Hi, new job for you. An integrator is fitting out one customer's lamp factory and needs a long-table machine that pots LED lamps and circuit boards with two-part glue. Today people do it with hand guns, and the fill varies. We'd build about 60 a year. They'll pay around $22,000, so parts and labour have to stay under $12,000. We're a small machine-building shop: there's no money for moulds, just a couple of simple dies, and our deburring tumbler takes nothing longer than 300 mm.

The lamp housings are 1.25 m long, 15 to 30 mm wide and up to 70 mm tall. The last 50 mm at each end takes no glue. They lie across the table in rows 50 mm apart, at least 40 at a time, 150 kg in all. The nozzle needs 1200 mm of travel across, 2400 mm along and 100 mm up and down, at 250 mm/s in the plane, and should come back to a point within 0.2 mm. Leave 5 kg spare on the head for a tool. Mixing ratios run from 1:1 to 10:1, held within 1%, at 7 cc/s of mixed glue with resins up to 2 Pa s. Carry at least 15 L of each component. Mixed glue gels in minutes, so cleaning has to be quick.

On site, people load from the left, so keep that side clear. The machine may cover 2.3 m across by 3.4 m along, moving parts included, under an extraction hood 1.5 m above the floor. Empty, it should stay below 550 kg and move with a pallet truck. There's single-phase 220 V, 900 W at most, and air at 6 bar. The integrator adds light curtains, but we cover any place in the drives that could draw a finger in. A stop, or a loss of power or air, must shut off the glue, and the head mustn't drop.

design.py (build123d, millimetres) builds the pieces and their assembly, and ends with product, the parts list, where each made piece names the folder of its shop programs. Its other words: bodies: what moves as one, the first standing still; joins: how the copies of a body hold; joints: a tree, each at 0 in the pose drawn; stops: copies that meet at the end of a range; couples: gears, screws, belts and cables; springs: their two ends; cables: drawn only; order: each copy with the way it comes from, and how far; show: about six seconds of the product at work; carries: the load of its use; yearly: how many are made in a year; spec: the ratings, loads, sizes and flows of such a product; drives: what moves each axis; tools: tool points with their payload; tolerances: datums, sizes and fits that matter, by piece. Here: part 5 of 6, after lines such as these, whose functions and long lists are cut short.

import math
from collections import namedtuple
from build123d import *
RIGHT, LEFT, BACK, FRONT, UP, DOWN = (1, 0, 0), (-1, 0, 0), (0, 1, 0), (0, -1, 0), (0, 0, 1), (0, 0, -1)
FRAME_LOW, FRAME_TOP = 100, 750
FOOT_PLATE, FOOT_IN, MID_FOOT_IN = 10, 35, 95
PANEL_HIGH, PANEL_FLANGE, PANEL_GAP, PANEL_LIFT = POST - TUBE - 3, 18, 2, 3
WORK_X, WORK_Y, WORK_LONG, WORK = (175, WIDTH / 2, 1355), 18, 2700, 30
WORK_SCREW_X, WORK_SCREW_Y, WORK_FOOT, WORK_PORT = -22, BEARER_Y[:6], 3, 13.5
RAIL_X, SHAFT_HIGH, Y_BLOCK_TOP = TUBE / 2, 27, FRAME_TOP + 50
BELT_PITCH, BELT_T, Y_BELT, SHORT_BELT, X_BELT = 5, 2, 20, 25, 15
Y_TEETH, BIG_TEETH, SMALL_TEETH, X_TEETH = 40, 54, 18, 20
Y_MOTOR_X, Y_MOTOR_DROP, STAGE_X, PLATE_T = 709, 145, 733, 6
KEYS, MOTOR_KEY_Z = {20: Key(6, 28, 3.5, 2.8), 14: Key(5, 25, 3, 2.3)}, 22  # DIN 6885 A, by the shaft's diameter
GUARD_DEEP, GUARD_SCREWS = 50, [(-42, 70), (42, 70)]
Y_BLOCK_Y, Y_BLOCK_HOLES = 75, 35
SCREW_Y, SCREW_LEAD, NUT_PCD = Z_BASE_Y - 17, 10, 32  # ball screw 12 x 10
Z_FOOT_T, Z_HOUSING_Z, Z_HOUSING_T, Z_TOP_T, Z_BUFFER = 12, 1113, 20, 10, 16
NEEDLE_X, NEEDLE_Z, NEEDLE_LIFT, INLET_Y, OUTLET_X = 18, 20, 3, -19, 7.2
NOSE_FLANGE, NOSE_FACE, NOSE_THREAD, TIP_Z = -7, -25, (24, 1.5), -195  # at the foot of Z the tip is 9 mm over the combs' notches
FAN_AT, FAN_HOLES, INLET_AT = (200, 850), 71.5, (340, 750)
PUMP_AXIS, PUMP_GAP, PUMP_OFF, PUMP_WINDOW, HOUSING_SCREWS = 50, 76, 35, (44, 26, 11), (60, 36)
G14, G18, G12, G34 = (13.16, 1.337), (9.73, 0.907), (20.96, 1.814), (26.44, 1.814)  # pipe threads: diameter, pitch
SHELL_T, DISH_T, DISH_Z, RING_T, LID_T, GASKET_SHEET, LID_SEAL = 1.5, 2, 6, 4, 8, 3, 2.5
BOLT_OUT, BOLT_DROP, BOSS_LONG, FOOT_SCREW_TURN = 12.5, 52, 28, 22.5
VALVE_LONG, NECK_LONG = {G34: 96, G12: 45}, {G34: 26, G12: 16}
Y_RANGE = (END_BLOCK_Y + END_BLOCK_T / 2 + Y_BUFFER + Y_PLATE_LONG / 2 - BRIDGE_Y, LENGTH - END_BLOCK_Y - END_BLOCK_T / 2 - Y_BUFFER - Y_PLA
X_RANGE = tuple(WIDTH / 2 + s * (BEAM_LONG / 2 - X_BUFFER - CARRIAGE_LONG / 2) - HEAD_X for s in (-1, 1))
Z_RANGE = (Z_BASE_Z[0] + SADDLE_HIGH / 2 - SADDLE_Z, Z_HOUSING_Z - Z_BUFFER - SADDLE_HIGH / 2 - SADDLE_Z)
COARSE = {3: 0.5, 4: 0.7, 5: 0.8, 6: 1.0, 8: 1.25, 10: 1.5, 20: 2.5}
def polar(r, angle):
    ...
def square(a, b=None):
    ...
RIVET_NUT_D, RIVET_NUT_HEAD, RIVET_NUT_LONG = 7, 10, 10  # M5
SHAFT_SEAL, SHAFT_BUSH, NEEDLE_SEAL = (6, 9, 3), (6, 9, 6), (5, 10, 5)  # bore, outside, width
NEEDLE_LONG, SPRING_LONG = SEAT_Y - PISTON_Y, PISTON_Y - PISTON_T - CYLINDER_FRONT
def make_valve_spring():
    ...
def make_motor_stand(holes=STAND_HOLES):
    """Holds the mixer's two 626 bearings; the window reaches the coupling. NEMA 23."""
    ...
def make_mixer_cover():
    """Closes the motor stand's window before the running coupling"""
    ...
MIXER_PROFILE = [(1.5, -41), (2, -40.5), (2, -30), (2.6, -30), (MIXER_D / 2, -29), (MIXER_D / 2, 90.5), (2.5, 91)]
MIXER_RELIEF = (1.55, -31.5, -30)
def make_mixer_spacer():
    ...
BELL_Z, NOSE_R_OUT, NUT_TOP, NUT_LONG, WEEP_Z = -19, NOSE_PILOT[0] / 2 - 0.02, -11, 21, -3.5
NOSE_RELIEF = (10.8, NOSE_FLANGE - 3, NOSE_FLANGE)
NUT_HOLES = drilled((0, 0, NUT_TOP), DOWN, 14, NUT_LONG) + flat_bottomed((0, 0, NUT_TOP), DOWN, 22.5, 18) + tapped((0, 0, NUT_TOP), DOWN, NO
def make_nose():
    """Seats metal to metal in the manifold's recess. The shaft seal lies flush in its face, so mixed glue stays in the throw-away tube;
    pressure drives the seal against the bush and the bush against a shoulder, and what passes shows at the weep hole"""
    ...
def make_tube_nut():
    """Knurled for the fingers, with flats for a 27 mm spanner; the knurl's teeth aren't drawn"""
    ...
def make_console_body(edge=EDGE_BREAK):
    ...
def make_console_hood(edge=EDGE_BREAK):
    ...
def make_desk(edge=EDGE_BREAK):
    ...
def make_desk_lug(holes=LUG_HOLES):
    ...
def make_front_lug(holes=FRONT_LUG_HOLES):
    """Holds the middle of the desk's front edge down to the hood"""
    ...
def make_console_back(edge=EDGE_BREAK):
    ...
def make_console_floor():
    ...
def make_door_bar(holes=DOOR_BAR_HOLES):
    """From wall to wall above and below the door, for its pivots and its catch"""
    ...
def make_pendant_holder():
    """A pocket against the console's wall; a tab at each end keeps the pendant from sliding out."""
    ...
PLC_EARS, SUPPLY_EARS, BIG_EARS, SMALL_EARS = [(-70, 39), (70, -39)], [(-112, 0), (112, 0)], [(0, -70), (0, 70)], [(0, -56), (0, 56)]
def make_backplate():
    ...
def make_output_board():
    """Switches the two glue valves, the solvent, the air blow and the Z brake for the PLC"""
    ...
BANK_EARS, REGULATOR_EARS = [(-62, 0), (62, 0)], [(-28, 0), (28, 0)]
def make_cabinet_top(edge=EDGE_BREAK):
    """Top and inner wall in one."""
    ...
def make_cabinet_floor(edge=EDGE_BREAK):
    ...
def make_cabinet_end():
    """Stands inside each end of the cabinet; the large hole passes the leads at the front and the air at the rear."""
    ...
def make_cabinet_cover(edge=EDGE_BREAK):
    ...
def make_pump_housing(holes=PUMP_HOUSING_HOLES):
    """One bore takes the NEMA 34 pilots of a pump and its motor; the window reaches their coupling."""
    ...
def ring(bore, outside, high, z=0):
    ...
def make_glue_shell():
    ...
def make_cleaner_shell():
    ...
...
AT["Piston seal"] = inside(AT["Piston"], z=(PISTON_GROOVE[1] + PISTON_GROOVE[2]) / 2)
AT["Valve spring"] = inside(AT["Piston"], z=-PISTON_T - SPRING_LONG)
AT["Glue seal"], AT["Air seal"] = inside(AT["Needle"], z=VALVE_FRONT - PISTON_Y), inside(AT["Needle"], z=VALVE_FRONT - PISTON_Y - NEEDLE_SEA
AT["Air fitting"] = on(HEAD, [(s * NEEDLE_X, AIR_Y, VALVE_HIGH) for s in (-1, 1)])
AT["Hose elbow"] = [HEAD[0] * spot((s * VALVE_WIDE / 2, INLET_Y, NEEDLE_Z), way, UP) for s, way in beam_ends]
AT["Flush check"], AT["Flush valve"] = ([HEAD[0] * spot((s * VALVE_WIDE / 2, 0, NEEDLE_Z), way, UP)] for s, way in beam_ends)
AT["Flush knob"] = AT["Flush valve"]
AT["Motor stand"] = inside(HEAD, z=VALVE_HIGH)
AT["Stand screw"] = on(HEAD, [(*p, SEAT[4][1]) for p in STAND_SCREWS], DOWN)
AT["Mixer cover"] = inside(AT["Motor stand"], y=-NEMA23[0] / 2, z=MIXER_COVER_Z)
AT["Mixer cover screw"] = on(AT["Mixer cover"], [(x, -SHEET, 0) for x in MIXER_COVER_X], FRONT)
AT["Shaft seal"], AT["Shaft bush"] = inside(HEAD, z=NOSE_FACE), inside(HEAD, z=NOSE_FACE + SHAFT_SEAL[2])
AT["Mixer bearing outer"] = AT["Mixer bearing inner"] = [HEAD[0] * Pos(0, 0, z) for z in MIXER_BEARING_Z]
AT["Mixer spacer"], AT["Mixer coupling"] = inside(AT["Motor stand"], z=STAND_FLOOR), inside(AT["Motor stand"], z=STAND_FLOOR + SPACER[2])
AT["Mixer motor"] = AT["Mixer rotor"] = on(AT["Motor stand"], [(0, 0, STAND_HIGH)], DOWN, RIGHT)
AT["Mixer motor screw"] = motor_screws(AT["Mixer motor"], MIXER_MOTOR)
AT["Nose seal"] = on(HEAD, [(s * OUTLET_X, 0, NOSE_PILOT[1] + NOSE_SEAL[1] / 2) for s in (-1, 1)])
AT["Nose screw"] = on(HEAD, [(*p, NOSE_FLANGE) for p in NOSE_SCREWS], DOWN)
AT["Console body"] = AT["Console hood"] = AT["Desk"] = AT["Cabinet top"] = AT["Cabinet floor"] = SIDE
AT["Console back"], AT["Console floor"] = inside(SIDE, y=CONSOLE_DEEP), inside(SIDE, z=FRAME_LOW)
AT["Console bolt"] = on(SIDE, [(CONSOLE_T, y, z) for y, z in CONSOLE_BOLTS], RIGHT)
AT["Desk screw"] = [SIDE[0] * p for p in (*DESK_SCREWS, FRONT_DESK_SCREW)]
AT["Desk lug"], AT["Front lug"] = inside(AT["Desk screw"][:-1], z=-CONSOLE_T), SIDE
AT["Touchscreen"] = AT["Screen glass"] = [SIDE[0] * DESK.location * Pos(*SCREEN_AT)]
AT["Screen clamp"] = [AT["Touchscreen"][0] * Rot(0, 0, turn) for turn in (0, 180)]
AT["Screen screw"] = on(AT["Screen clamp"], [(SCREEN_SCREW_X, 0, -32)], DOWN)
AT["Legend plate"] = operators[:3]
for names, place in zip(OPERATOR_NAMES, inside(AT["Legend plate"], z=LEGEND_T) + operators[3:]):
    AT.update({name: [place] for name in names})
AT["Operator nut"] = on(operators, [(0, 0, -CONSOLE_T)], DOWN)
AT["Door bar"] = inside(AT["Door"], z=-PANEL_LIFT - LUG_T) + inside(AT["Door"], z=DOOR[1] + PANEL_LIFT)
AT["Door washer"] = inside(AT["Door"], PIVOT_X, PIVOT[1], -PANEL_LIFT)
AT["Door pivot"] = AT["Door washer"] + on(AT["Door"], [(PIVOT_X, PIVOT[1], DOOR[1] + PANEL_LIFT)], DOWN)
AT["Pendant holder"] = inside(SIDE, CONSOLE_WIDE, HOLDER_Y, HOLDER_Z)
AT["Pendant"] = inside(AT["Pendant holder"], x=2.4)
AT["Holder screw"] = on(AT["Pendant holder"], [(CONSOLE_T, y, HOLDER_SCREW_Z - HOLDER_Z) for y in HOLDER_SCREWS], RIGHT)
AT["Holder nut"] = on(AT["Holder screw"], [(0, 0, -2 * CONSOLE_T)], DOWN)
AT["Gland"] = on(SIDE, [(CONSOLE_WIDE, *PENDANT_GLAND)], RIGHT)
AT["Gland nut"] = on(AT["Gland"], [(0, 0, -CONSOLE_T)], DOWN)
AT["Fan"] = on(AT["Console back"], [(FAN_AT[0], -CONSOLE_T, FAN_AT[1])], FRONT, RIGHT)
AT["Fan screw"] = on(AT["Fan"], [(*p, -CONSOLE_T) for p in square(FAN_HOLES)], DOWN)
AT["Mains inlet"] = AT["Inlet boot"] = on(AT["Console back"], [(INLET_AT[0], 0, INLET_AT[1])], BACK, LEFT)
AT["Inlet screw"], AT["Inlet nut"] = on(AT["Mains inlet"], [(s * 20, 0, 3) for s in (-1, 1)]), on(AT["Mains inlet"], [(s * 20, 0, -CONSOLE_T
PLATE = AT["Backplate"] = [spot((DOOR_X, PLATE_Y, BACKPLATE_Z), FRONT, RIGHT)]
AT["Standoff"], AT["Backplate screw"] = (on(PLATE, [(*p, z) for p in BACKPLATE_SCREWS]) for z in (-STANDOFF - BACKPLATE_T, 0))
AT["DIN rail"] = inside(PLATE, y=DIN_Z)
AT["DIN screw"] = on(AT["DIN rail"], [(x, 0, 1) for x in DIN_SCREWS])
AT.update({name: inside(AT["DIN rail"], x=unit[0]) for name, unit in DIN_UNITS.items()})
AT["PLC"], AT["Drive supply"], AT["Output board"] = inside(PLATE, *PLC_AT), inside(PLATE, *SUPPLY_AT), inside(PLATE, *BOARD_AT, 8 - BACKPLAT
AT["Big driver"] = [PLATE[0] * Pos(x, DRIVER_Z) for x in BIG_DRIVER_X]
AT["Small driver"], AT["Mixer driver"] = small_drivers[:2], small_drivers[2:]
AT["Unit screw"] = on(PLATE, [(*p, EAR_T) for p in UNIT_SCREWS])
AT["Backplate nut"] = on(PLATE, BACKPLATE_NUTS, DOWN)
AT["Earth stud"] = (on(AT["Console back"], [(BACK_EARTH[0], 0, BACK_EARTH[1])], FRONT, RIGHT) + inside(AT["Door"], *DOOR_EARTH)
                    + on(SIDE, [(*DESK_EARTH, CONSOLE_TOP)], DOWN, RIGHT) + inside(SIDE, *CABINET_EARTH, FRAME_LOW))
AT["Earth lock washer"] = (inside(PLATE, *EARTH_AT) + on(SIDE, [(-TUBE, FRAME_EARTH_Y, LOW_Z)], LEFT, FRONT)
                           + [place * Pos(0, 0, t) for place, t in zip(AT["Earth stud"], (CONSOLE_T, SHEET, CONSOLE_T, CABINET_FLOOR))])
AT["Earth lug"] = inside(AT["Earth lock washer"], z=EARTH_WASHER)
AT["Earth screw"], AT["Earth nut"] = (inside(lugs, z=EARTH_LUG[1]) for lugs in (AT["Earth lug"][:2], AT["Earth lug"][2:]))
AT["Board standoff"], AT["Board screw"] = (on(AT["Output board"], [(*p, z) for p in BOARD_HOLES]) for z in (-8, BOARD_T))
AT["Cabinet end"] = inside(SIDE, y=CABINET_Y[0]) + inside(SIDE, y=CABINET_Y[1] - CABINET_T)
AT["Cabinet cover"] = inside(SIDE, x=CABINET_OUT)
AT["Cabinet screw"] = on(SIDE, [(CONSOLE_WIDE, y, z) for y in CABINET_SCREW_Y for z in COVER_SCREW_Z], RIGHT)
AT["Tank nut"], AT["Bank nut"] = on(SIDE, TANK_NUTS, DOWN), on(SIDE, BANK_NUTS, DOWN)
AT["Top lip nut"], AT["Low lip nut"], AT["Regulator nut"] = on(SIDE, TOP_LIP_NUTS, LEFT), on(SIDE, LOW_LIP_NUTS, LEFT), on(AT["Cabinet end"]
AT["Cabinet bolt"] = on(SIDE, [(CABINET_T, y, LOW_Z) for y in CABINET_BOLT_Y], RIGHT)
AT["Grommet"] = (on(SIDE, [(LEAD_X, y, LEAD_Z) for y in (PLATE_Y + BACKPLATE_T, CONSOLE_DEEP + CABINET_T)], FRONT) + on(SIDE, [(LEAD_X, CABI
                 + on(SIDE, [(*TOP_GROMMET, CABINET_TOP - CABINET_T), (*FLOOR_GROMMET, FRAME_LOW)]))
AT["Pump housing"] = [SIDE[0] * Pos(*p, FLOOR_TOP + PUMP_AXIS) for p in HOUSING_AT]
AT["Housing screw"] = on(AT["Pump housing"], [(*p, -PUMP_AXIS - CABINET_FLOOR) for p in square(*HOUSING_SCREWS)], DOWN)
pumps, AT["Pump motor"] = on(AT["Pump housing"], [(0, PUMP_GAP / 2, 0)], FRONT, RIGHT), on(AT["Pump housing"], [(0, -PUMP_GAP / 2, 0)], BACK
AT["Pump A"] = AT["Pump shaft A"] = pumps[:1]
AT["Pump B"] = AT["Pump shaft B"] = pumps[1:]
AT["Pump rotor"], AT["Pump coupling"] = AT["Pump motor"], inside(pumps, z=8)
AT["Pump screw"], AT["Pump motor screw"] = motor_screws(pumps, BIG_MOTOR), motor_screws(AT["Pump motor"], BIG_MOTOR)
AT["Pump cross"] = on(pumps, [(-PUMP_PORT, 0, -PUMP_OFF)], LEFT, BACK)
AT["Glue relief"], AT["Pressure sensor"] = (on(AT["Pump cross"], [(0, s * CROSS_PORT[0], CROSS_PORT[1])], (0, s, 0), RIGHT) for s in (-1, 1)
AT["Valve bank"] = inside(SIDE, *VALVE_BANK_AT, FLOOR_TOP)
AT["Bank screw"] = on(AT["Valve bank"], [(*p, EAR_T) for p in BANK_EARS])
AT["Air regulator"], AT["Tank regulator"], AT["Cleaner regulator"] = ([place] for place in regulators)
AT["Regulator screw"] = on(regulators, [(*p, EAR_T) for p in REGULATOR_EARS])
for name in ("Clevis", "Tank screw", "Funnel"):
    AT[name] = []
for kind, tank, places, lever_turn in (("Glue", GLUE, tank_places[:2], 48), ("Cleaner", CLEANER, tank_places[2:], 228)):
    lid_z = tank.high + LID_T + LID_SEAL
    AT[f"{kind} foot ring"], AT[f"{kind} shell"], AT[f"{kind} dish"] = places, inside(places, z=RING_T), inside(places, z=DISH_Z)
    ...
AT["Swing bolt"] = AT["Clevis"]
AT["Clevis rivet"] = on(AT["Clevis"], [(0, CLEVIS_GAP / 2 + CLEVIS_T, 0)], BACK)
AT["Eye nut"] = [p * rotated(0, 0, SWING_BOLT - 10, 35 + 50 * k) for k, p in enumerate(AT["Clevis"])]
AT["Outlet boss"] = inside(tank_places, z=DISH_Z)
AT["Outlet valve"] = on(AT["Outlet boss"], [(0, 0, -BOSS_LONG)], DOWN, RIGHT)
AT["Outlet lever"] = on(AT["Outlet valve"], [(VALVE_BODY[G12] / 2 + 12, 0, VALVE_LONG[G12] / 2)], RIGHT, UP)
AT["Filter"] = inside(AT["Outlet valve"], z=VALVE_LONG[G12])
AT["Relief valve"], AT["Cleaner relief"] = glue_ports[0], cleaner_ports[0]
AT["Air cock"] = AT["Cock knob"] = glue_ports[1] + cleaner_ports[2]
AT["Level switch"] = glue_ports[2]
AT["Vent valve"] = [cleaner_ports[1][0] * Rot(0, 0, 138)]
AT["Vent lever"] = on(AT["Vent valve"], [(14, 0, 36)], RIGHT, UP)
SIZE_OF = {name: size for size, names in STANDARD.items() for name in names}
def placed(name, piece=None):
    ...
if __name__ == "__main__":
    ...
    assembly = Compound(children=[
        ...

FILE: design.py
        *placed("Piston seal", make_o_ring(20, 2.5)),  # Piston seal
        *placed("Valve spring", make_valve_spring()),  # Valve spring
        *placed("Glue seal", make_seal(*NEEDLE_SEAL)),  # Glue seal
        *placed("Air seal", make_seal(*NEEDLE_SEAL)),  # Air seal
        *placed("Air fitting", make_air_fitting()),  # Air fitting
        *placed("Hose elbow", make_hose_elbow()),  # Hose elbow
        *placed("Flush check", make_flush_check()),  # Flush check
        *placed("Flush valve", make_flush_valve()),  # Flush valve
        *placed("Flush knob", make_flush_knob()),  # Flush knob
        *placed("Motor stand", make_motor_stand()),  # Motor stand
        *placed("Stand screw"),  # Stand screw
        *placed("Shaft seal", make_seal(*SHAFT_SEAL)),  # Shaft seal
        *placed("Shaft bush", make_bush(*SHAFT_BUSH)),  # Shaft bush
        *placed("Mixer bearing outer", make_bearing_ring("626", True)),  # Mixer bearing outer
        *placed("Mixer bearing inner", make_bearing_ring("626", False)),  # Mixer bearing inner
        *placed("Mixer spacer", make_mixer_spacer()),  # Mixer spacer
        *placed("Mixer coupling", make_coupling(20, 25, 6, 8)),  # Mixer coupling
        *placed("Mixer cover", make_mixer_cover()),  # Mixer cover
        *placed("Mixer cover screw"),  # Mixer cover screw
        *placed("Mixer motor", make_motor(MIXER_MOTOR)),  # Mixer motor
        *placed("Mixer rotor", make_rotor(MIXER_MOTOR)),  # Mixer rotor
        *placed("Mixer motor screw"),  # Mixer motor screw
        *placed("Nose seal", make_o_ring(3.5, 1)),  # Nose seal
        *placed("Nose", make_nose()),  # Nose
        *placed("Tube nut", make_tube_nut()),  # Tube nut
        *placed("Mixing tube", make_mixing_tube()),  # Mixing tube
        *placed("Nose screw"),  # Nose screw
        *placed("Console body", make_console_body()),  # Console body
        *placed("Console hood", make_console_hood()),  # Console hood
        *placed("Desk", make_desk()),  # Desk
        *placed("Cabinet top", make_cabinet_top()),  # Cabinet top
        *placed("Cabinet floor", make_cabinet_floor()),  # Cabinet floor
        *placed("Console back", make_console_back()),  # Console back
        *placed("Console floor", make_console_floor()),  # Console floor
        *placed("Console bolt"),  # Console bolt
        *placed("Desk screw"),  # Desk screw
        *placed("Desk lug", make_desk_lug()),  # Desk lug
        *placed("Front lug", make_front_lug()),  # Front lug
        *placed("Touchscreen", make_touchscreen()),  # Touchscreen
        *placed("Screen glass", make_screen_glass()),  # Screen glass
        *placed("Screen clamp", make_screen_clamp()),  # Screen clamp
        *placed("Screen screw"),  # Screen screw
        *placed("Selector", make_operator()),  # Selector
        *placed("Selector knob", make_selector_knob()),  # Selector knob
        *placed("Stop button", make_operator()),  # Stop button
        *placed("Stop cap", make_button_cap()),  # Stop cap
        *placed("Start button", make_operator()),  # Start button
        *placed("Start cap", make_button_cap()),  # Start cap
        *placed("Emergency stop", make_operator()),  # Emergency stop
        *placed("Mushroom", make_mushroom()),  # Mushroom
        *placed("Service socket", make_service_socket()),  # Service socket
        *placed("Operator nut", ring(22, 30, 6)),  # Operator nut
        *placed("Legend plate", make_legend_plate()),  # Legend plate
        *placed("Door bar", make_door_bar()),  # Door bar
        *placed("Door washer", ring(5.3, 10, PANEL_LIFT)),  # Door washer
        *placed("Door pivot", make_door_pivot()),  # Door pivot
        *placed("Pendant holder", make_pendant_holder()),  # Pendant holder
        *placed("Pendant", make_pendant()),  # Pendant
        *placed("Holder screw"),  # Holder screw
        *placed("Holder nut"),  # Holder nut
        *placed("Gland", make_gland()),  # Gland
        *placed("Gland nut", ring(12, 18, 4)),  # Gland nut
        *placed("Fan", make_fan()),  # Fan
        *placed("Fan screw"),  # Fan screw
        *placed("Mains inlet", make_mains_inlet()),  # Mains inlet
        *placed("Inlet boot", make_inlet_boot()),  # Inlet boot
        *placed("Inlet screw"),  # Inlet screw
        *placed("Inlet nut"),  # Inlet nut
        *placed("Backplate", make_backplate()),  # Backplate
        *placed("Standoff"),  # Standoff
        *placed("Backplate screw"),  # Backplate screw
        *placed("DIN rail", make_din_rail()),  # DIN rail
        *placed("DIN screw"),  # DIN screw
        *placed("Breaker", make_din_unit("Breaker")),  # Breaker
        *placed("Contactor", make_din_unit("Contactor")),  # Contactor
        *placed("Stop relay", make_din_unit("Stop relay")),  # Stop relay
        *placed("Logic supply", make_din_unit("Logic supply")),  # Logic supply
        *placed("Terminal strip", make_din_unit("Terminal strip")),  # Terminal strip
        *placed("Earth block", make_din_unit("Earth block")),  # Earth block
        *placed("PLC", make_unit(PLC, PLC_EARS)),  # PLC
        *placed("Drive supply", make_unit(DRIVE_SUPPLY, SUPPLY_EARS)),  # Drive supply
        *placed("Output board", make_output_board()),  # Output board
        *placed("Big driver", make_unit(BIG_DRIVER, BIG_EARS)),  # Big driver
        *placed("Small driver", make_unit(SMALL_DRIVER, SMALL_EARS)),  # Small driver
        *placed("Mixer driver", make_unit(SMALL_DRIVER, SMALL_EARS)),  # Mixer driver
        *placed("Unit screw"),  # Unit screw
        *placed("Backplate nut"),  # Backplate nut
        *placed("Earth stud"),  # Earth stud
        *placed("Earth lock washer", ring(4.3, 8, EARTH_WASHER)),  # Earth lock washer
        *placed("Earth lug", make_earth_lug()),  # Earth lug
        *placed("Earth screw"),  # Earth screw
        *placed("Earth nut"),  # Earth nut
        *placed("Board standoff"),  # Board standoff
        *placed("Board screw"),  # Board screw
        *placed("Cabinet end", make_cabinet_end()),  # Cabinet end
        *placed("Cabinet cover", make_cabinet_cover()),  # Cabinet cover
        *placed("Cabinet screw"),  # Cabinet screw
        *placed("Tank nut"),  # Tank nut
        *placed("Bank nut"),  # Bank nut
        *placed("Top lip nut"),  # Top lip nut
        *placed("Low lip nut"),  # Low lip nut
        *placed("Regulator nut"),  # Regulator nut
        *placed("Cabinet bolt"),  # Cabinet bolt
        *placed("Grommet", make_grommet()),  # Grommet
        *placed("Pump housing", make_pump_housing()),  # Pump housing
        *placed("Housing screw"),  # Housing screw
        *placed("Pump motor", make_motor(BIG_MOTOR)),  # Pump motor
        *placed("Pump A", make_pump()),  # Pump A
        *placed("Pump shaft A", make_pump_shaft()),  # Pump shaft A
        *placed("Pump B", make_pump()),  # Pump B
        *placed("Pump shaft B", make_pump_shaft()),  # Pump shaft B
        *placed("Pump rotor", make_rotor(BIG_MOTOR)),  # Pump rotor
        *placed("Pump coupling", make_coupling(40, 55, 14, 14)),  # Pump coupling
        *placed("Pump screw"),  # Pump screw
        *placed("Pump motor screw"),  # Pump motor screw
        *placed("Pump cross", make_pump_cross()),  # Pump cross
        *placed("Glue relief", make_glue_relief()),  # Glue relief
        *placed("Pressure sensor", make_pressure_sensor()),  # Pressure sensor
        *placed("Valve bank", make_unit(VALVE_BANK, BANK_EARS)),  # Valve bank
        *placed("Bank screw"),  # Bank screw
        *placed("Air regulator", make_regulator()),  # Air regulator
        *placed("Tank regulator", make_regulator()),  # Tank regulator
        *placed("Cleaner regulator", make_regulator()),  # Cleaner regulator
        *placed("Regulator screw"),  # Regulator screw
        *placed("Clevis", make_clevis()),  # Clevis
        *placed("Tank screw"),  # Tank screw
        *placed("Funnel", make_funnel()),  # Funnel
        *placed("Glue foot ring", make_glue_foot_ring()),  # Glue foot ring
        *placed("Glue shell", make_glue_shell()),  # Glue shell
        *placed("Glue dish", make_glue_dish()),  # Glue dish
        *placed("Glue flange", make_glue_flange()),  # Glue flange
        *placed("Glue gasket", make_glue_gasket()),  # Glue gasket
        *placed("Glue lid", make_glue_lid()),  # Glue lid
        *placed("Glue valve", make_ball_valve(G34)),  # Glue valve
        *placed("Glue lever", make_valve_lever(52)),  # Glue lever
        *placed("Glue neck", make_glue_neck()),  # Glue neck
        *placed("Cleaner foot ring", make_cleaner_foot_ring()),  # Cleaner foot ring
        *placed("Cleaner shell", make_cleaner_shell()),  # Cleaner shell
        *placed("Cleaner dish", make_cleaner_dish()),  # Cleaner dish
        *placed("Cleaner flange", make_cleaner_flange()),  # Cleaner flange
        *placed("Cleaner gasket", make_cleaner_gasket()),  # Cleaner gasket
        *placed("Cleaner lid", make_cleaner_lid()),  # Cleaner lid
        *placed("Cleaner valve", make_ball_valve(G12)),  # Cleaner valve
        *placed("Cleaner lever", make_valve_lever(38)),  # Cleaner lever
        *placed("Cleaner neck", make_cleaner_neck()),  # Cleaner neck
        *placed("Swing bolt", make_swing_bolt()),  # Swing bolt
        *placed("Clevis rivet"),  # Clevis rivet
        *placed("Eye nut", make_eye_nut()),  # Eye nut
        *placed("Outlet boss", make_outlet_boss()),  # Outlet boss
        *placed("Outlet valve", make_ball_valve(G12)),  # Outlet valve
        *placed("Outlet lever", make_valve_lever(38)),  # Outlet lever
        *placed("Filter", make_filter()),  # Filter
        *placed("Relief valve", make_relief_valve()),  # Relief valve
        *placed("Cleaner relief", make_relief_valve()),  # Cleaner relief
        *placed("Air cock", make_air_cock()),  # Air cock
        *placed("Cock knob", make_cock_knob()),  # Cock knob
        *placed("Level switch", make_level_switch()),  # Level switch
        *placed("Vent valve", make_vent_valve()),  # Vent valve
        *placed("Vent lever", make_valve_lever(52)),  # Vent lever
    ])


# ---------------------------------------------------------------- product
DARK, PALE, BLACK, WHITE = "#2f3336 paint", "#c6c9bc paint", "black plastic", "#e9e7dc plastic"
STEEL, SHEET_STEEL, STAINLESS = "mild steel S235", "steel DC01", "stainless steel 304"
ALUMINIUM, PROFILE, ACETAL = "aluminium 6061-T6", "aluminium 6063-T6", "acetal (POM)"
BLACK_ANODISED = "#282c2e anodised aluminium"

MADE = [
    (STEEL, DARK, ["Post", "Tray post", "Rear tray post", "Left top rail", "Right top rail", "End top rail", "End sill", "Side sill", "Cabinet sill", "Tie", "Cross member", "Deck bearer",
                   "Corner plate", "Foot plate", "Shelf", "Y motor plate", "Idler shelf"]),
    (SHEET_STEEL, PALE, ["Side panel", "End panel", "Low panel", "Fixed strip", "Door", "Cover strip", "Cover tab", "Front nose band", "Rear nose band", "Nose cheek", "Belt guard", "Cap band", "Cap cheek", "Cap floor",
                         "X tray", "Y tray", "Console body", "Console hood", "Console back", "Console floor", "Desk lug", "Front lug", "Door bar", "Cabinet top", "Cabinet floor", "Cabinet end", "Cabinet cover"]),
    (SHEET_STEEL, DARK, ["Pendant holder", "Z cover", "Mixer cover"]),
    (STEEL, PALE, ["Chain arm", "Chain bracket", "X motor bracket"]),
    ("galvanised steel DX51D", "zinc steel", ["Backplate", "Z flag"]),
    ("aluminium 5052-H32", PALE, ["Beam cover"]),
    (STAINLESS, "stainless steel", ["Deck", "Nip guard", "Desk", "Clevis", "Outlet boss", "Funnel", "Idler axle", "Needle", "Mixer shaft", "Nose",
                                    *[f"{kind} {name}" for kind in ("Glue", "Cleaner") for name in ("foot ring", "shell", "dish", "flange", "lid", "neck")]]),
    ("steel C45", "steel", ["Cross shaft"]),  # bought ground to h6
    ("spring steel", "steel", ["Valve spring"]),
    (PROFILE, "aluminium", ["Work rail"]),
    (PROFILE, PALE, ["Beam"]),
    (ALUMINIUM, "aluminium", ["End block", "Idler slider", "Carriage plate", "Belt hanger", "Y jaw", "Left upright", "Right upright", "Idler fork", "X carriage", "X clamp", "X jaw",
                              "Z base", "Z foot", "Z housing", "Z motor plate", "Z saddle", "Slide plate", "Piston", "Mixer spacer", "Pump housing"]),
    (ALUMINIUM, BLACK_ANODISED, ["Manifold", "Cylinder block", "Cylinder cap", "Motor stand", "Tube nut"]),
    (ACETAL, BLACK, ["Comb", "Short comb", "Stop tab", "Rail cap"]),
    (ACETAL, WHITE, ["Pale comb", "Valve seat"]),
    ("silicone", "white rubber", ["Glue gasket", "Cleaner gasket"]),
    ("FR4", "green plastic", ["Output board"]),
    ("free-cutting steel 11SMnPb30", "blackened steel", ["Z spacer"]),
]
pieces = {name: {"folder": name.lower().replace(" ", "_"), "material": material, "finish": finish} for material, finish, names in MADE for name in names}
pieces["Pale comb"]["folder"] = "comb"
pieces.update({name: {"bought": size} for name, size in SIZE_OF.items()})
pieces.update({name: {"bought": size} for name, size in (
    ("Axle clip", "DIN6799 10"), ("Piston seal", "ORING 20x2.5"), ("Nose seal", "ORING 3.5x1"), ("Gland", "GLAND M12"),
    ("Z bearing outer", "BEARING 608"), ("Z bearing inner", "BEARING 608"), ("Mixer bearing outer", "BEARING 626"), ("Mixer bearing inner", "BEARING 626"))})
pieces["Nose seal"]["material"] = "rubber EPDM"


def thread(size, points, along, depth, male=False):
    d, pitch = size if isinstance(size, tuple) else (size, COARSE[size])
    return [{"male": male, "d": d, "pitch": pitch, "from": list(p), "to": list(Vector(p) + Vector(along) * depth)} for p in points]


def stud(size, depth):
    return thread(size, [(0, 0, 0)], DOWN, depth, True)


def buy(what, *parts):
    """One bought unit; each part is name, material, finish, grams and, if it has any, threads."""
    for name, material, finish, grams, *threads in parts:
        pieces[name] = {"bought": what, "material": material, "finish": finish, "grams": grams, **({"threads": threads[0]} if threads else {})}


def buy_motor(what, name, case_grams, rotor_grams):
    buy(what, (f"{name} motor", "steel", "#1b1c1e paint", case_grams), (f"{name} rotor", "steel", "steel", rotor_grams))


def buy_pulley(name, pulley, metal, grams):
    tapping = thread(pulley.screw, [(pulley.hub[0] / 2, 0, set_screw_z(pulley))], LEFT, (pulley.hub[0] - pulley.bore) / 2)
    buy(f"timing pulley HTD 5M, {pulley.teeth} teeth, bore {pulley.bore}" + " with keyway" * (pulley.bore in KEYS), (name, metal, metal, grams, tapping))


def block_threads(guide):
    return thread(guide.screw[0], [(*p, guide.top) for p in square(*guide.holes)], DOWN, guide.screw[1])


def valve_threads(size):
    return stud(size, LID_T) + thread(size, [(0, 0, VALVE_LONG[size])], DOWN, 14)


M22, M8_FINE = (22, 1.5), (8, 1)
buy("swivel levelling foot M20, pad 94", ("Foot pad", "steel", "#1b1c1e paint", 420), ("Foot stud", "steel", "zinc steel", 340, thread(20, [(0, 0, 52)], UP, 66, True)))
buy("heavy-duty swivel castor 62 x 32, 250 kg", ("Castor fork", "steel", "zinc steel", 350), ("Castor wheel", "PA6", BLACK, 105))
for name in ("Handle", "Door handle"):
    buy("recessed snap-in pull 114 x 42", (name, "ABS", "#d5d8d2 plastic", 20))
for name in ("Catch", "Door catch"):
    buy("magnet catch 60 N", (name, "PA6", BLACK, 15))
buy("rivet nut M5, flat head", ("Rivet nut", "steel", "zinc steel", 2, thread(5, [(0, 0, 1)], DOWN, RIVET_NUT_LONG + 1)))
buy("shoulder screw 5 x 5, M4", ("Door pivot", "steel", "blackened steel", 3, stud(4, 5)))
buy("nylon spacer 5.3 x 10 x 3", ("Door washer", "PA6", WHITE, 0.2))
buy("ring terminal M4, 1.5 mm2", ("Earth lug", "copper", "zinc steel", 1))
buy("serrated lock washer DIN 6798 A 4.3", ("Earth lock washer", "steel", "zinc steel", 0.2))
buy("hammer nut M5, slot 8", ("Slot nut", "steel", "zinc steel", 7, thread(5, [(0, 0, 0)], DOWN, 4.5)))
buy("linear guide SBR20 with SBR20UU blocks", ("Y rail", "steel", "chrome", 8900),
    ("Y block", "aluminium", "aluminium", 200, thread(6, [(*p, Y_BLOCK_TOP - FRAME_TOP - SHAFT_HIGH) for p in square(Y_BLOCK_HOLES)], DOWN, 12)))
buy("linear guide HGR15 with HGH15CA blocks", ("X rail", "steel", "steel", 2090), ("X block", "steel", "steel", 180, block_threads(SIZE_15)))
buy("linear guide MGN12 with MGN12C blocks", ("Z rail", "steel", "steel", 114), ("Z block", "steel", "steel", 34, block_threads(SIZE_12)))
buy("polyurethane buffer 20 x 40, stud M6", ("Y buffer", "rubber", "#ddd6b4 rubber", 18, stud(6, 10)))
buy("rubber buffer 15 x 30, stud M4", ("X buffer", "rubber", "black rubber", 8, stud(4, 6)))
buy("rubber buffer 12 x 16, stud M4", ("Z buffer", "rubber", "black rubber", 3, stud(4, 6)))
buy("pillow block bearing KP004", ("Pillow block", "zinc", "zinc steel", 190), ("Pillow ring", "steel", "steel", 80, thread(5, [(16.5, 0, PILLOW_SCREW_Z)], LEFT, 6.5)))
for row in (("Y pulley", Y_PULLEY, "aluminium", 190), ("Big pulley", BIG_PULLEY, "aluminium", 410), ("Small pulley", SMALL_PULLEY, "steel", 105), ("X pulley", X_PULLEY, "aluminium", 38)):
    buy_pulley(*row)
buy("parallel key DIN 6885 A 6 x 6 x 28", ("Shaft key", "steel", "steel", 8))
buy("parallel key DIN 6885 A 5 x 5 x 25", ("Motor key", "steel", "steel", 5))
buy("rigid clamp coupling 42 x 65, bore 20", ("Shaft coupling", "steel", "blackened steel", 520))
buy("hexagon spacer M5 x 50, male and female", ("Guard spacer", "steel", "zinc steel", 21, stud(5, PLATE_T) + thread(5, [(0, 0, GUARD_DEEP)], DOWN, 10)))
buy("toothed idler pulley HTD 5M, 40 teeth, with ball bearings", ("Y idler", "aluminium", "aluminium", 180), ("Y idler sleeve", "steel", "steel", 22))
buy("toothed idler pulley HTD 5M, 20 teeth, with ball bearings", ("X idler", "aluminium", "aluminium", 30), ("X idler sleeve", "steel", "steel", 14))
buy("timing belt HTD 5M x 20, steel cord, by the metre", ("Y belt", "TPU", WHITE, 440))
buy("timing belt HTD 5M x 15, steel cord, by the metre", ("X belt", "TPU", WHITE, 190))
buy("timing belt HTD 475-5M-25, steel cord", ("Short belt", "TPU", BLACK, 50))
buy_motor("stepper motor NEMA 34 with keyed shaft, 8 N m, 48 V 5 A", "Y", 2700, 1100)
buy_motor("stepper motor NEMA 34, 8 N m, 48 V 5 A", "Pump", 2700, 1100)
buy_motor("stepper motor NEMA 23, 2.2 N m, 48 V 3 A", "X", 820, 280)
buy_motor("stepper motor NEMA 23 with 24 V brake, 1.2 N m, 48 V 3 A", "Z", 870, 330)
buy_motor("brushless motor 57, 125 W, 48 V 3.5 A, 3000 rpm", "Mixer", 980, 420)
for axis, grams in (("X", (1150, 320)), ("Y", (1430, 690))):
    buy(f"cable chain 25 x 50, R85, for {axis}", (f"{axis} chain run", "PA6-GF30", BLACK, grams[0]), (f"{axis} chain bend", "PA6-GF30", BLACK, grams[1]))
for axis, face in (("X", "top"), ("Y", "end"), ("Z", "end")):
    buy(f"inductive proximity switch 24 V, 5 mm on all metals, sensing at its {face}", (f"{axis} switch", "ABS", "#d9a81e plastic", 12))
buy("ball screw 12 x 10 with flanged nut", ("Ball screw", "steel", "steel", 185, thread(M8_FINE, [(0, 0, Z_HOUSING_T)], UP, 10, True)), ("Ball nut", "steel", "steel", 140))
buy("bearing lock nut M8 x 1", ("Lock nut", "steel", "blackened steel", 5, thread(M8_FINE, [(0, 0, 0)], UP, 8)))
for name, what in (("Z coupling", "20 x 25, bores 8 and 8"), ("Mixer coupling", "20 x 25, bores 6 and 8")):
    buy(f"clamp coupling {what}", (name, "aluminium", "aluminium", 18))
buy("jaw coupling 40 x 55 with clamp hubs, bores 14 and 14, 17 N m", ("Pump coupling", "aluminium", "aluminium", 150))
for name, size in (("Glue seal", NEEDLE_SEAL), ("Air seal", NEEDLE_SEAL), ("Shaft seal", SHAFT_SEAL)):
    buy("PTFE lip seal {} x {} x {}".format(*size), (name, "PTFE", WHITE, 1))
buy("sintered bronze bush {} x {} x {}".format(*SHAFT_BUSH), ("Shaft bush", "sintered bronze", "brass", 1.4))
buy("push-in fitting M5, tube 4", ("Air fitting", "brass", "chrome", 7, stud(5, 4)))
buy("hose elbow G1/4 with ferrule", ("Hose elbow", "stainless steel 304", "stainless steel", 75, stud(G14, 7)))
buy("check valve G1/8 with push-in elbow, tube 4", ("Flush check", "stainless steel 304", "stainless steel", 28, stud(G18, 7)))
buy("flush valve G1/8 with check", ("Flush valve", "stainless steel 304", "stainless steel", 70, stud(G18, 7)), ("Flush knob", "PA6", BLACK, 5))
buy("dynamic mixing tube 13 x 12", ("Mixing tube", "PP", "clear", 7), ("Mixing element", "acetal (POM)", WHITE, 3, thread(4, [(0, 0, -30)], DOWN, 13)))
buy("touchscreen 7 inch, 24 V 8 W", ("Touchscreen", "ABS", "#3a3d3c plastic", 720, thread(4, [(s * SCREEN_SCREW_X, 0, -30) for s in (-1, 1)], UP, 8)),
    ("Screen glass", "glass", "#596058 plastic", 50), ("Screen clamp", "steel", "zinc steel", 20))
for what, name, cap, colour in (("selector switch 22, 24 V 3 A", "Selector", "Selector knob", BLACK), ("push button 22, red, 24 V 3 A", "Stop button", "Stop cap", "#c0281e plastic"),
                                ("push button 22, green, two contacts, 24 V 3 A", "Start button", "Start cap", "#1f8a48 plastic"), ("emergency stop button 22, two contacts, 24 V 3 A", "Emergency stop", "Mushroom", "#c0281e plastic")):
    buy(what, (name, "PA6", BLACK if cap == "Mushroom" else "chrome", 35, stud(M22, 14)), (cap, "ABS", colour, 12 if cap == "Mushroom" else 5))
buy("legend plate 30 x 45 for 22 mm operators", ("Legend plate", "ABS", BLACK, 1))
buy("waste cup 100 x 120", ("Waste cup", "PP", WHITE, 40))
buy("USB service socket 22, with cap", ("Service socket", "PA6", BLACK, 35, stud(M22, 14)))
buy("ring nut M22 x 1.5", ("Operator nut", "PA6", BLACK, 3, thread(M22, [(0, 0, 0)], UP, 6)))
buy("gland nut M12 x 1.5", ("Gland nut", "PA6", BLACK, 1, thread((12, 1.5), [(0, 0, 0)], UP, 4)))
buy("teach pendant 24 V 3 W", ("Pendant", "ABS", "#b9bcb4 plastic", 520))
buy("fan 80, 24 V 2 W", ("Fan", "PBT-GF30", BLACK, 80, thread(4, [(*p, 0) for p in square(FAN_HOLES)], UP, 25)))
buy("mains inlet IEC C14 with switch and fuse, 250 V 10 A", ("Mains inlet", "PA6", BLACK, 45))
buy("insulating boot for a fused inlet", ("Inlet boot", "rubber", "black rubber", 12))
buy("DIN rail 35 x 7.5", ("DIN rail", "steel", "zinc steel", 110))
buy("open grommet 60", ("Grommet", "rubber", "black rubber", 6))
for name, what, finish, grams in (
        ("Earth block", "earth terminal block, 6 ways, clamped to the rail", "#8fb02a plastic", 40),
        ("Breaker", "circuit breaker, two poles, 230 V C10, IP20", WHITE, 220), ("Contactor", "contactor 230 V 12 A, coil 24 V, with mirror contact, IP20", WHITE, 340),
        ("Stop relay", "safety relay 24 V with monitored reset and signal contact", "#d9b81e plastic", 180),
        ("Logic supply", "power supply 230 V to 24 V 5 A, IP20", "aluminium", 600), ("Terminal strip", "terminal strip, 16 ways, 20 A, IP20", "grey plastic", 150),
        ("Drive supply", "power supply 230 V to 48 V 15 A, with terminal cover", "aluminium", 1100), ("PLC", "PLC 24 V 10 W, 24 inputs, 2 analogue inputs, 16 outputs, 1 analogue output, 5 pulse axes", "grey plastic", 550),
        ("Big driver", "stepper driver 48 V 7 A", BLACK, 510), ("Small driver", "stepper driver 48 V 4.2 A", BLACK, 230), ("Mixer driver", "brushless driver 48 V 8 A", BLACK, 230),
        ("Valve bank", "bank of four solenoid valves, 24 V 3 W each: two 3/2 for the needles, two 2/2 with checks for solvent and air", "aluminium", 850)):
    buy(what, (name, "aluminium" if finish == "aluminium" else "ABS", finish, grams))
buy("air filter regulator 10 bar with pressure switch", ("Air regulator", "aluminium", "aluminium", 420))
buy("air filter regulator 2 bar with gauge", ("Tank regulator", "aluminium", "aluminium", 420))
buy("air filter regulator 4 bar with gauge", ("Cleaner regulator", "aluminium", "aluminium", 420))
for side, volume in (("A", 9), ("B", 3)):
    buy(f"gear metering pump {volume} cc", (f"Pump {side}", "steel", "steel", 2200, thread(G14, [(-PUMP_PORT, 0, -PUMP_OFF)], RIGHT, 12)), (f"Pump shaft {side}", "steel", "steel", 190))
cross_ports = [port for s in (-1, 1) for port in thread(G14, [(0, s * CROSS_PORT[0], CROSS_PORT[1])], (0, -s, 0), 9)]
buy("cross G1/4 with ferrule", ("Pump cross", "stainless steel 304", "stainless steel", 120, stud(G14, 10) + cross_ports))
buy("relief valve G1/4 for liquids, 25 bar", ("Glue relief", "stainless steel 304", "stainless steel", 110, stud(G14, 8)))
buy("pressure sensor G1/4, 40 bar, 24 V, 4 to 20 mA", ("Pressure sensor", "stainless steel 304", "stainless steel", 80, stud(G14, 8)))
buy("ball valve G3/4", ("Glue valve", "stainless steel 304", "stainless steel", 620, valve_threads(G34)), ("Glue lever", "PVC", "#2458a8 plastic", 10))
buy("ball valve G1/2, brass", ("Cleaner valve", "brass", "brass", 170, valve_threads(G12)), ("Cleaner lever", "PVC", "#d9b81e plastic", 8))
buy("ball valve G1/2", ("Outlet valve", "stainless steel 304", "stainless steel", 170, valve_threads(G12)), ("Outlet lever", "PVC", "#2458a8 plastic", 8))
buy("vent valve G1/4", ("Vent valve", "brass", "chrome", 90, stud(G14, LID_T)), ("Vent lever", "PVC", "#2458a8 plastic", 10))
buy("line filter G1/2", ("Filter", "stainless steel 304", "stainless steel", 330, stud(G12, 12)))
buy("relief valve G1/4, 1 bar", ("Relief valve", "brass", "brass", 95, stud(G14, LID_T)))
buy("relief valve G1/4, 3 bar", ("Cleaner relief", "brass", "#b8301e paint", 95, stud(G14, LID_T)))
buy("3/2 hand valve G1/4 with check, tube 6", ("Air cock", "brass", "chrome", 45, stud(G14, LID_T)), ("Cock knob", "PA6", "#2458a8 plastic", 2))
buy("level switch G1/4, 24 V", ("Level switch", "stainless steel 304", "stainless steel", 130, stud(G14, LID_T)))
buy("eye bolt DIN 444 M8 x 70", ("Swing bolt", "stainless steel 304", "stainless steel", 38, thread(8, [(0, 0, SWING_BOLT)], DOWN, 30, True)))
buy("eye nut DIN 582 M8", ("Eye nut", "stainless steel 304", "stainless steel", 50, thread(8, [(0, 0, 0)], UP, 12)))

# Threads of made pieces
pieces["Needle"]["threads"], pieces["Piston"]["threads"] = stud(3, 8), thread(3, [(0, 0, 0)], DOWN, 9)
pieces["Mixer shaft"]["threads"] = thread(4, [(0, 0, MIXER_RELIEF[1])], DOWN, MIXER_RELIEF[1] - MIXER_PROFILE[0][1], True)
pieces["Nose"]["threads"] = thread(NOSE_THREAD, [(0, 0, BELL_Z)], UP, NOSE_RELIEF[1] - BELL_Z, True)
pieces["Tube nut"]["threads"] = thread(NOSE_THREAD, [(0, 0, NUT_TOP)], DOWN, NUT_HOLES[-1].depth)
for name, size in (("Glue neck", G34), ("Cleaner neck", G12)):
    pieces[name]["threads"] = thread(size, [(0, 0, -NECK_LONG[size] - 12)], UP, 14, True)
for name, at in (("Corner plate", FOOT_IN), ("Foot plate", 0)):
    pieces[name]["threads"] = thread(20, [(at, at, 0)], UP, FOOT_PLATE)

def copies(*names):
    """A name stands for all its copies, and a name with a number for one."""
    return [copy for name in names for copy in ([f"{name}-{k + 1}" for k in range(len(AT[name]))] if name in AT else [name])]


def place_of(copy):
    name, number = copy.rsplit("-", 1)
    return AT[name][int(number) - 1]


def point(copy, x=0, y=0, z=0):
    return [round(u, 2) for u in (place_of(copy) * Pos(x, y, z)).position]


def heading(copy, way=UP):
    return [round(u, 4) + 0 for u in (place_of(copy) * Pos(way)).position - place_of(copy).position]


def joined(how, first, *others):
    """Shares the first copies out evenly among the others."""
    first, others = copies(first), copies(*others)
    if len(first) < len(others):
        return [[first[k * len(first) // len(others)], other, how] for k, other in enumerate(others)]
    return [[copy, others[k * len(others) // len(first)], how] for k, copy in enumerate(first)]


def welded(first, *others):
    return joined("weld", first, *others)


bodies = {
    "frame": copies("Post"),
    "door": copies("Door", "Door handle", "Earth stud-2", "Earth lock washer-4", "Earth lug-4", "Earth nut-2"),
    "cross shaft": copies("Cross shaft", "Shaft coupling", "Shaft key", "Pillow ring", "Y pulley", "Big pulley", "Shaft set screw"),
    "Y rotor": copies("Y rotor", "Small pulley", "Motor key", "Y set screw"),
    "left idler": ["Y idler-1"],
    "right idler": ["Y idler-2"],
    "bridge": copies("Y block", "Carriage plate", "Y block screw", "Belt hanger", "Y jaw", "Hanger screw", "Left upright", "Right upright", "Upright screw", "Upright dowel", "Beam", "Beam cover",
                     "Beam screw", "Beam dowel", "Front screw", "X buffer", "X rail", "X rail screw", "X switch", "X switch screw", "Idler fork", "Fork screw", "X idler sleeve", "X belt", "Fork pin",
                     "X motor bracket", "X bracket screw", "X motor", "X motor screw", "X motor nut", "Cap band", "Cap cheek", "Cap floor", "Cap screw", "X tray", "X tray screw", "Chain arm", "Arm screw",
                     "X chain run", "X run screw", "X run nut", "Y chain bend", "Y bend screw", "Y bend nut"),
    "X rotor": copies("X rotor", "X pulley", "X set screw"),
    "X idler": copies("X idler"),
    "carriage": copies("X block", "X carriage", "X block screw", "X clamp", "X clamp screw", "X jaw", "X jaw screw", "Z base", "Rib screw", "Rib dowel", "Z rail", "Z rail screw", "Z foot", "Z foot screw",
                       "Z housing", "Z housing screw", "Z motor plate", "Z plate screw", "Z cover", "Z cover screw", "Z bearing outer", "Z motor", "Z motor screw", "Z buffer", "Z switch", "Z switch screw",
                       "Chain bracket", "Chain bracket screw", "X chain bend", "X bend screw", "X bend nut", "X flag", "X flag nut"),
    "Z screw": copies("Ball screw", "Z bearing inner", "Z spacer", "Lock nut", "Z coupling", "Z rotor"),
    "head": copies("Z block", "Z saddle", "Saddle screw", "Z flag", "Z flag screw", "Ball nut", "Nut screw", "Slide plate", "Slide screw", "Slide dowel", "Manifold", "Manifold screw", "Cylinder block", "Cylinder cap",
                   "Cylinder screw", "Cylinder dowel", "Valve seat", "Valve spring", "Glue seal", "Air seal", "Air fitting", "Hose elbow", "Flush check", "Flush valve", "Flush knob", "Motor stand", "Stand screw", "Mixer cover", "Mixer cover screw",
                   "Shaft seal", "Shaft bush", "Mixer bearing outer", "Mixer motor", "Mixer motor screw", "Nose seal", "Nose", "Nose screw", "Tube nut", "Mixing tube"),
    "mixer": copies("Mixer shaft", "Mixing element", "Mixer bearing inner", "Mixer spacer", "Mixer coupling", "Mixer rotor"),
}
SIDES = (("A", 1), ("B", 2))
for side, k in SIDES:
    bodies[f"needle {side}"] = [f"Needle-{k}", f"Piston-{k}", f"Piston seal-{k}"]
    bodies[f"pump {side}"] = [f"Pump shaft {side}-1", f"Pump coupling-{k}", f"Pump rotor-{k}"]

# The frame, console and cabinet are MAG welded; the covers and tanks TIG.
joins = [
    *welded("Left top rail", "Post-1", "Post-2", "Post-3", "End top rail", "Cross member"), *welded("Right top rail", "Post-4", "Tray post", "Rear tray post", "End top rail", "Cross member"),
    *welded("End top rail-1", "Post-1", "Post-4", "Deck bearer-1", "Idler shelf"), *welded("End top rail-2", "Post-3", "Rear tray post", "Deck bearer-7", "Shelf"),
    *welded("Panel pin", "Side sill-1", "Side sill-2", "End sill", "Side sill-3"), *welded("Deck", "Nip guard"), *welded("Cover strip", "Cover tab"),
    *welded("End sill", "Post-1", "Post-4", "Post-3", "Rear tray post"), *welded("Side sill", "Post-1", "Post-2", "Post-2", "Post-3", "Tray post", "Rear tray post"),
    *welded("Cabinet sill", "Post-4", "Tray post"), *welded("Tie", "Post-2", "Tray post", "Foot plate-1", "Foot plate-2"),
    *welded("Cross member", *copies("Deck bearer")[1:-1]), *welded("Corner plate", "Post-1", "Post-4", "Post-3", "Rear tray post"), *welded("Y motor plate", "Shelf-2"),
    *welded("Cover strip", "Front nose band"), *welded("Cover strip", "Rear nose band"), *welded("Nose cheek", "Front nose band-1", "Rear nose band-1", "Front nose band-2", "Rear nose band-2"),
    *welded("Cap band", "Cap cheek", "Cap floor"), *welded("Cap floor", "Cap cheek"), *welded("Console body", "Console hood", "Console back", "Console floor", "Door bar"), *welded("Console hood", "Console back", "Desk lug", "Front lug"),
    *welded("Cabinet top", "Cabinet floor", "Cabinet end"), *welded("Cabinet floor", "Cabinet end", "Foot plate-3", "Foot plate-4"),
    *[weld for kind in ("Glue", "Cleaner") for name in ("foot ring", "dish", "flange") for weld in welded(f"{kind} shell", f"{kind} {name}")],
    *welded("Clevis", "Glue shell", "Cleaner shell"), *welded("Clevis", "Glue flange", "Cleaner flange"),
    *welded("Outlet boss", "Glue dish", "Cleaner dish"), *welded("Funnel", "Glue neck", "Cleaner neck"),
    *joined("snap", "Handle", "Side panel", "End panel", "Low panel"), *joined("snap", "Door handle", "Door"), *joined("magnet", "Catch", "Side panel", "End panel", "Low panel"),
    *joined("snap", "DIN rail", *DIN_UNITS), *joined("snap", "Grommet", "Backplate", "Console back", "Cabinet end-2", "Cabinet top", "Cabinet floor"), *joined("snap", "Axle clip", "Idler axle"),
    *joined("clamp", "Shaft coupling", "Cross shaft"), *joined("clamp", "Z coupling", "Ball screw", "Z rotor"), *joined("clamp", "Mixer coupling", "Mixer shaft", "Mixer rotor"),
    *joined("clamp", "Pump coupling", "Pump shaft A", "Pump shaft B"), *joined("clamp", "Pump coupling", "Pump rotor"),
    *joined("press", "Idler axle", "Idler slider"), *joined("press", "Fork pin", "Idler fork"), *joined("press", "Upright dowel", "Left upright", "Right upright"), *joined("press", "Beam dowel", "Beam"),
    *joined("press", "Rib dowel", "X carriage"), *joined("press", "Slide dowel", "Z saddle"), *joined("press", "Standoff", "Console back"), *joined("press", "Board standoff", "Backplate"),
    *joined("press", "Z bearing outer", "Z foot", "Z housing", "Z housing"), *joined("press", "Z bearing inner", "Ball screw"),
    *joined("press", "Mixer bearing outer", "Motor stand"), *joined("glue", "Mixer bearing inner", "Mixer shaft"),
    *joined("press", "Manifold", "Glue seal", "Valve seat", "Cylinder dowel"), *joined("press", "Nose", "Shaft seal", "Shaft bush"), *joined("press", "Air seal", "Cylinder block"),
    *joined("crimp", "Rivet nut", *[f"Deck bearer-{k + 1}" for _ in WORK_X for k in range(len(WORK_SCREW_Y))]), *joined("press", "Backplate nut", "Backplate"),
    *joined("press", "Cabinet top", "Tank nut", "Top lip nut"), *joined("press", "Cabinet floor", "Bank nut", "Low lip nut"), *joined("press", "Regulator nut", "Cabinet end-2"),
    *joined("press", "Earth stud", "Console back", "Door", "Desk", "Cabinet floor"), *joined("press", "Inlet boot", "Mains inlet"),
    # A lever sits on its stem's flats under a nut
    *[join for kind in ("Glue", "Cleaner", "Outlet", "Vent") for join in joined("press", f"{kind} lever", f"{kind} valve")], *joined("press", "Cock knob", "Air cock"),
    *joined("rests", "Pendant", "Pendant holder"), *joined("rests", "Waste cup", "Deck"), *joined("rests", "Cover tab-1", "Deck"), *joined("rests", "Cover tab-2", "Deck"),
]


def hinge(name, base, copy, way=UP):
    return {"name": name, "type": "hinge", "on": base, "moves": name, "at": point(copy), "axis": heading(copy, way)}


def slide(name, base, moves, copy, axis, travel):
    return {"name": name, "type": "slide", "on": base, "moves": moves, "at": point(copy), "axis": list(axis), "range": list(travel)}


DOOR_SWING = 104.5
joints = [
    slide("Y", "frame", "bridge", "Y block-1", BACK, Y_RANGE), slide("X", "bridge", "carriage", "X block-1", RIGHT, X_RANGE), slide("Z", "carriage", "head", "Z block-1", UP, Z_RANGE),
    hinge("cross shaft", "frame", "Cross shaft-1"), hinge("Y rotor", "frame", "Y rotor-1"), hinge("left idler", "frame", "Y idler-1", DOWN), hinge("right idler", "frame", "Y idler-2"),
    hinge("X rotor", "bridge", "X rotor-1", DOWN), hinge("X idler", "bridge", "X idler-1", DOWN), hinge("Z screw", "carriage", "Ball screw-1"), hinge("mixer", "head", "Mixer shaft-1"),
    *[slide(f"needle {side}", "head", f"needle {side}", f"Needle-{k}", FRONT, (0, NEEDLE_LIFT)) for side, k in SIDES],
    *[hinge(f"pump {side}", "frame", f"Pump shaft {side}-1") for side, k in SIDES],
    {**hinge("door", "frame", "Door washer-1", DOWN), "range": [0, DOOR_SWING], "holds_by": "hand"},  # its magnet keeps it shut
]
stops = [{"joint": joint, "at": at, "between": [moving, fixed]} for joint, at, moving, fixed in (
    ("Y", Y_RANGE[0], "Carriage plate-1", "Y buffer-1"), ("Y", Y_RANGE[1], "Carriage plate-1", "Y buffer-3"), ("X", X_RANGE[0], "X carriage-1", "X buffer-1"), ("X", X_RANGE[1], "X carriage-1", "X buffer-2"),
    ("Z", Z_RANGE[0], "Z saddle-1", "Z foot-1"), ("Z", Z_RANGE[1], "Z saddle-1", "Z buffer-1"), ("door", 0, "Door-1", "Door catch-1"), ("door", DOOR_SWING, "Door-1", "Console body-1"),
    *[(f"needle {side}", *end) for side, k in SIDES for end in ((0, f"Needle-{k}", f"Valve seat-{k}"), (NEEDLE_LIFT, f"Piston-{k}", "Cylinder cap-1"))])]
couples = [
    {"follows": "cross shaft", "drive": "Y", "ratio": -360 / (Y_TEETH * BELT_PITCH), "between": ["Y pulley-1", "Y jaw-1"], "belt": "Y belt-1"},
    {"follows": "Y rotor", "drive": "cross shaft", "between": ["Small pulley-1", "Big pulley-1"], "belt": "Short belt-1"},
    {"follows": "left idler", "drive": "cross shaft", "between": ["Y idler-1", "Y pulley-1"], "belt": "Y belt-1"},
    {"follows": "right idler", "drive": "cross shaft", "between": ["Y idler-2", "Y pulley-2"], "belt": "Y belt-2"},
    {"follows": "X rotor", "drive": "X", "ratio": 360 / (X_TEETH * BELT_PITCH), "between": ["X pulley-1", "X jaw-1"], "belt": "X belt-1"},
    {"follows": "X idler", "drive": "X rotor", "between": ["X idler-1", "X pulley-1"], "belt": "X belt-1"},
    {"follows": "Z screw", "drive": "Z", "ratio": -360 / SCREW_LEAD, "between": ["Ball screw-1", "Ball nut-1"], "unit": True},
]
# Forces from the motors' running and holding torques through their pulleys and the screw; the needles from 5 and 8 bar of air, less the spring.
# At 4 N m pump A gives 22 bar, which drives 8 cc/s of a 2 Pa s resin through 6.5 m of 7.5 mm hose, and leaves 8 bar at the head.
# Thicker resin is dosed more slowly, and the pumps' top speed is for resins up to 0.8 Pa s.
# Against a shut needle or a gelled tube each relief returns the flow to its pump's inlet at 25 bar, which stresses the tube to 15 MPa.
drives = [
    {"joint": "Y", "by": ["Y motor-1", "Y rotor-1"], "rated": 380, "peak": 750, "speed": 250},
    {"joint": "X", "by": ["X motor-1", "X rotor-1"], "rated": 90, "peak": 135, "speed": 250},
    {"joint": "Z", "by": ["Z motor-1", "Z rotor-1"], "rated": 300, "peak": 680, "speed": 180, "brake": True},
    {"joint": "mixer", "by": ["Mixer motor-1", "Mixer rotor-1"], "rated": 0.4, "peak": 1.2, "speed": 18000},
    *[{"joint": f"pump {side}", "by": [f"Pump motor-{k}", f"Pump rotor-{k}"], "rated": 4, "peak": 8, "speed": 720} for side, k in SIDES],
    *[{"joint": f"needle {side}", "by": ["Cylinder block-1", f"Piston-{k}"], "rated": 130, "peak": 270, "speed": 50} for side, k in SIDES],
]
springs = [{"copy": f"Valve spring-{k}", "from": ["head", point(f"Valve spring-{k}")], "to": [f"needle {side}", point(f"Valve spring-{k}", z=SPRING_LONG)]} for side, k in SIDES]


def put(way, travel, *names):
    """These go in together, from one side."""
    return [{"put": [copy for name in names for copy in ([name] if name[0] == "@" else copies(name))], "from": list(way), "travel": travel}]


def in_turn(way, travel, *names):
    return [step for name in names for step in put(way, travel, name)]


def fit(*names, way=UP, travel=80):
    """Each comes from this side of its own place, as a screw does from its head."""
    steps = []
    for name in names:
        ways = {}
        for copy in copies(name):
            ways.setdefault(tuple(heading(copy, way)), []).append(copy)
        steps += [{"put": together, "from": list(side), "travel": travel} for side, together in ways.items()]
    return steps


def reach_in(name, travel, *moves):
    """One by one from its head's side, after these further moves."""
    return [{"put": [copy], "path": [heading(copy, (0, 0, travel)), *map(list, moves)]} for copy in copies(name)]


def units(way, travel, *names):
    """The parts of a bought unit, one unit at a time."""
    return [step for together in zip(*map(copies, names)) for step in put(way, travel, *together)]


def group(name, *steps):
    return [{"group": name, "steps": [step for some in steps for step in some]}]


def threaded(*names):
    return [{"put": [copy], "in_place": "threaded"} for copy in copies(*names)]


def earthed(k, *moves):
    """Lock washer, lug, and screw or nut of one earth point."""
    parts = f"Earth lock washer-{k}", f"Earth lug-{k}", f"Earth screw-{k}" if k < 3 else f"Earth nut-{k - 2}"
    return [step for part in parts for step in reach_in(part, 30, *moves)]


def pillow(k, way, travel):
    return put(way, travel, f"Pillow block-{k}", f"Pillow ring-{k}")


def foot(k):
    return group(f"foot {k}", put(UP, 50, f"Foot pad-{k}", f"Foot stud-{k}"), put(UP, 80, f"Foot nut-{k}")) + put(DOWN, 60, f"@foot {k}")


def idler(k):
    out = heading(f"Idler axle-{k}")
    return group(f"idler {k}", put(UP, 50, f"Idler slider-{k}"), put(out, 40, f"Idler axle-{k}"), put(out, 40, f"Y idler-{k}", f"Y idler sleeve-{k}"), put(BACK, 30, f"Axle clip-{k}")) + put(UP, 120, f"@idler {k}")


def leg(k):
    return group(f"leg {k}", put(UP, 50, f"Carriage plate-{k}"), put(DOWN, 30, f"Belt hanger-{k}"), put(UP, 70, *copies("Hanger screw")[4 * k - 4:4 * k]), put(DOWN, 30, f"Y jaw-{k}"))


def bearing(name, k, way):
    return put(way, 80, f"{name} bearing outer-{k}", f"{name} bearing inner-{k}")


def needle(k):
    return group(f"needle {k}", put(UP, 50, f"Piston-{k}"), put(BACK, 20, f"Piston seal-{k}"), put(BACK, 20, f"Needle-{k}"))


def cover(k):
    cheeks = copies("Nose cheek")[4 * k - 4:4 * k]
    return group(f"cover {k}", put(UP, 100, f"Cover strip-{k}"), put(heading(f"Cover strip-{k}", FRONT), 100, f"Front nose band-{k}"), put(heading(f"Cover strip-{k}", BACK), 100, f"Rear nose band-{k}"),
                 put(heading(f"Cover strip-{k}", LEFT), 30, *cheeks[::2], *copies("Cover tab")[2 * k - 2:2 * k]), put(heading(f"Cover strip-{k}", RIGHT), 30, *cheeks[1::2]))

def pump(side, k):
    """A pump and its motor are lined up by their housing on the bench, and go in over the cabinet's lip."""
    pump_screws, screws, feet = (copies(name)[4 * k - 4:4 * k] for name in ("Pump screw", "Pump motor screw", "Housing screw"))
    return [*group(f"pump {side}", put(UP, 50, f"Pump housing-{k}"), put(BACK, 45, f"Pump {side}", f"Pump shaft {side}"), put(BACK, 90, *pump_screws), put(FRONT, 80, f"Pump coupling-{k}"),
                   put(FRONT, 45, f"Pump motor-{k}", f"Pump rotor-{k}"), put(FRONT, 130, *screws), fit(f"Pump cross-{k}", f"Glue relief-{k}", f"Pressure sensor-{k}", travel=20)),
            {"put": [f"@pump {side}"], "path": [[0, 0, 30], [300, 0, 0]]}, *put(DOWN, 25, *feet)]


def tank(n, kind, k):
    """The n-th tank, which is the k-th of its kind."""
    foot, wall, bottom, rim, seal, top, valve, lever, funnel_neck = (f"{kind} {name}-{k}" for name in ("foot ring", "shell", "dish", "flange", "gasket", "lid", "valve", "lever", "neck"))
    clevises, bolts, rivets, nuts, screws = (copies(name)[4 * n - 4:4 * n] for name in ("Clevis", "Swing bolt", "Clevis rivet", "Eye nut", "Tank screw"))
    fittings = put(UP, 300, f"Relief valve-{k}", f"Level switch-{k}") if kind == "Glue" else put(UP, 30, "Cleaner relief") + put(UP, 30, "Vent valve", "Vent lever")
    return [*group(f"tank {n}", put(UP, 50, bottom), put(DOWN, 50, f"Outlet boss-{n}"), put(UP, 60, wall), put(DOWN, 60, foot), put(UP, 30, rim), fit(*clevises, way=RIGHT, travel=40),
                   fit(*bolts, way=RIGHT, travel=40), fit(*rivets, travel=30), put(DOWN, 30, f"Outlet valve-{n}", f"Outlet lever-{n}"), put(DOWN, 30, f"Filter-{n}")),
            *put(UP, 250, f"@tank {n}"), *[{"put": [screw], "path": [[0, 0, 40], [*polar(20, FOOT_SCREW_TURN + 90 * q), 0], [0, 0, 400]]} for q, screw in enumerate(screws)],
            *in_turn(UP, 60, seal, top), *put(UP, 30, *nuts), *fittings, *put(UP, 30, f"Air cock-{n}", f"Cock knob-{n}"), *put(UP, 30, valve, lever),
            *group(f"funnel {n}", put(UP, 30, funnel_neck), put(UP, 30, f"Funnel-{n}")), *put(UP, 30, f"@funnel {n}")]


order = [
    # Frame
    *put(UP, 100, "Post-1", "Post-3", "Post-4", "Rear tray post"), *put(UP, 700, "End sill"), *put(UP, 700, "Side sill", "Cabinet sill"), *put(UP, 20, "Panel pin"),
    *put(UP, 100, "Post-2", "Tray post"), *put(DOWN, 100, "Tie"),
    *put(UP, 100, "Left top rail", "Right top rail"), *in_turn(UP, 100, "End top rail", "Cross member", "Deck bearer", "Shelf", "Idler shelf"), *put(DOWN, 700, "Y motor plate"),
    *put(DOWN, 50, "Corner plate", "Foot plate-1", "Foot plate-2"),
    *units(DOWN, 50, "Castor fork", "Castor wheel"), *fit("Castor screw"),
    *[step for k in range(1, 7) for step in foot(k)],
    *earthed(2), *fit(*copies("Catch"), way=DOWN, travel=30), *fit("Catch screw", travel=30), *put(RIGHT, 50, "Fixed strip"), *fit("Strip screw", travel=200),
    # Y drive
    *group("cross shaft", put(UP, 50, "Cross shaft-1"), pillow(1, LEFT, 120), pillow(2, RIGHT, 150), put(BACK, 20, "Shaft key-1", "Shaft key-3"), put(RIGHT, 100, "Big pulley"),
           put(RIGHT, 50, "Shaft coupling"), put(RIGHT, 50, "Cross shaft-2"), pillow(3, RIGHT, 680), pillow(4, RIGHT, 120), put(BACK, 20, "Shaft key-2"), fit("Y pulley", way=DOWN), fit("Shaft set screw", travel=30)),
    *put(UP, 150, "@cross shaft"), *fit("Pillow screw"),
    *group("Y motor", put(UP, 50, "Y motor", "Y rotor"), put(BACK, 20, "Motor key"), put(RIGHT, 50, "Small pulley"), fit("Y set screw", travel=20)),
    *put(LEFT, 60, "@Y motor"), *fit("Y motor screw", travel=130), *fit("Y motor nut", travel=20),
    *threaded("Short belt"),  # through the gap in the cross shaft, with the coupling slid aside
    *fit("Guard spacer", travel=20), {"put": ["Belt guard-1"], "path": [[3, 0, 0], [0, 0, -300]]}, *fit("Guard screw", travel=20),
    *idler(1), *idler(2),
    *fit("Slider screw", "Jack nut", "Jack screw", travel=55), *fit("Y switch", "Y switch screw", travel=25),
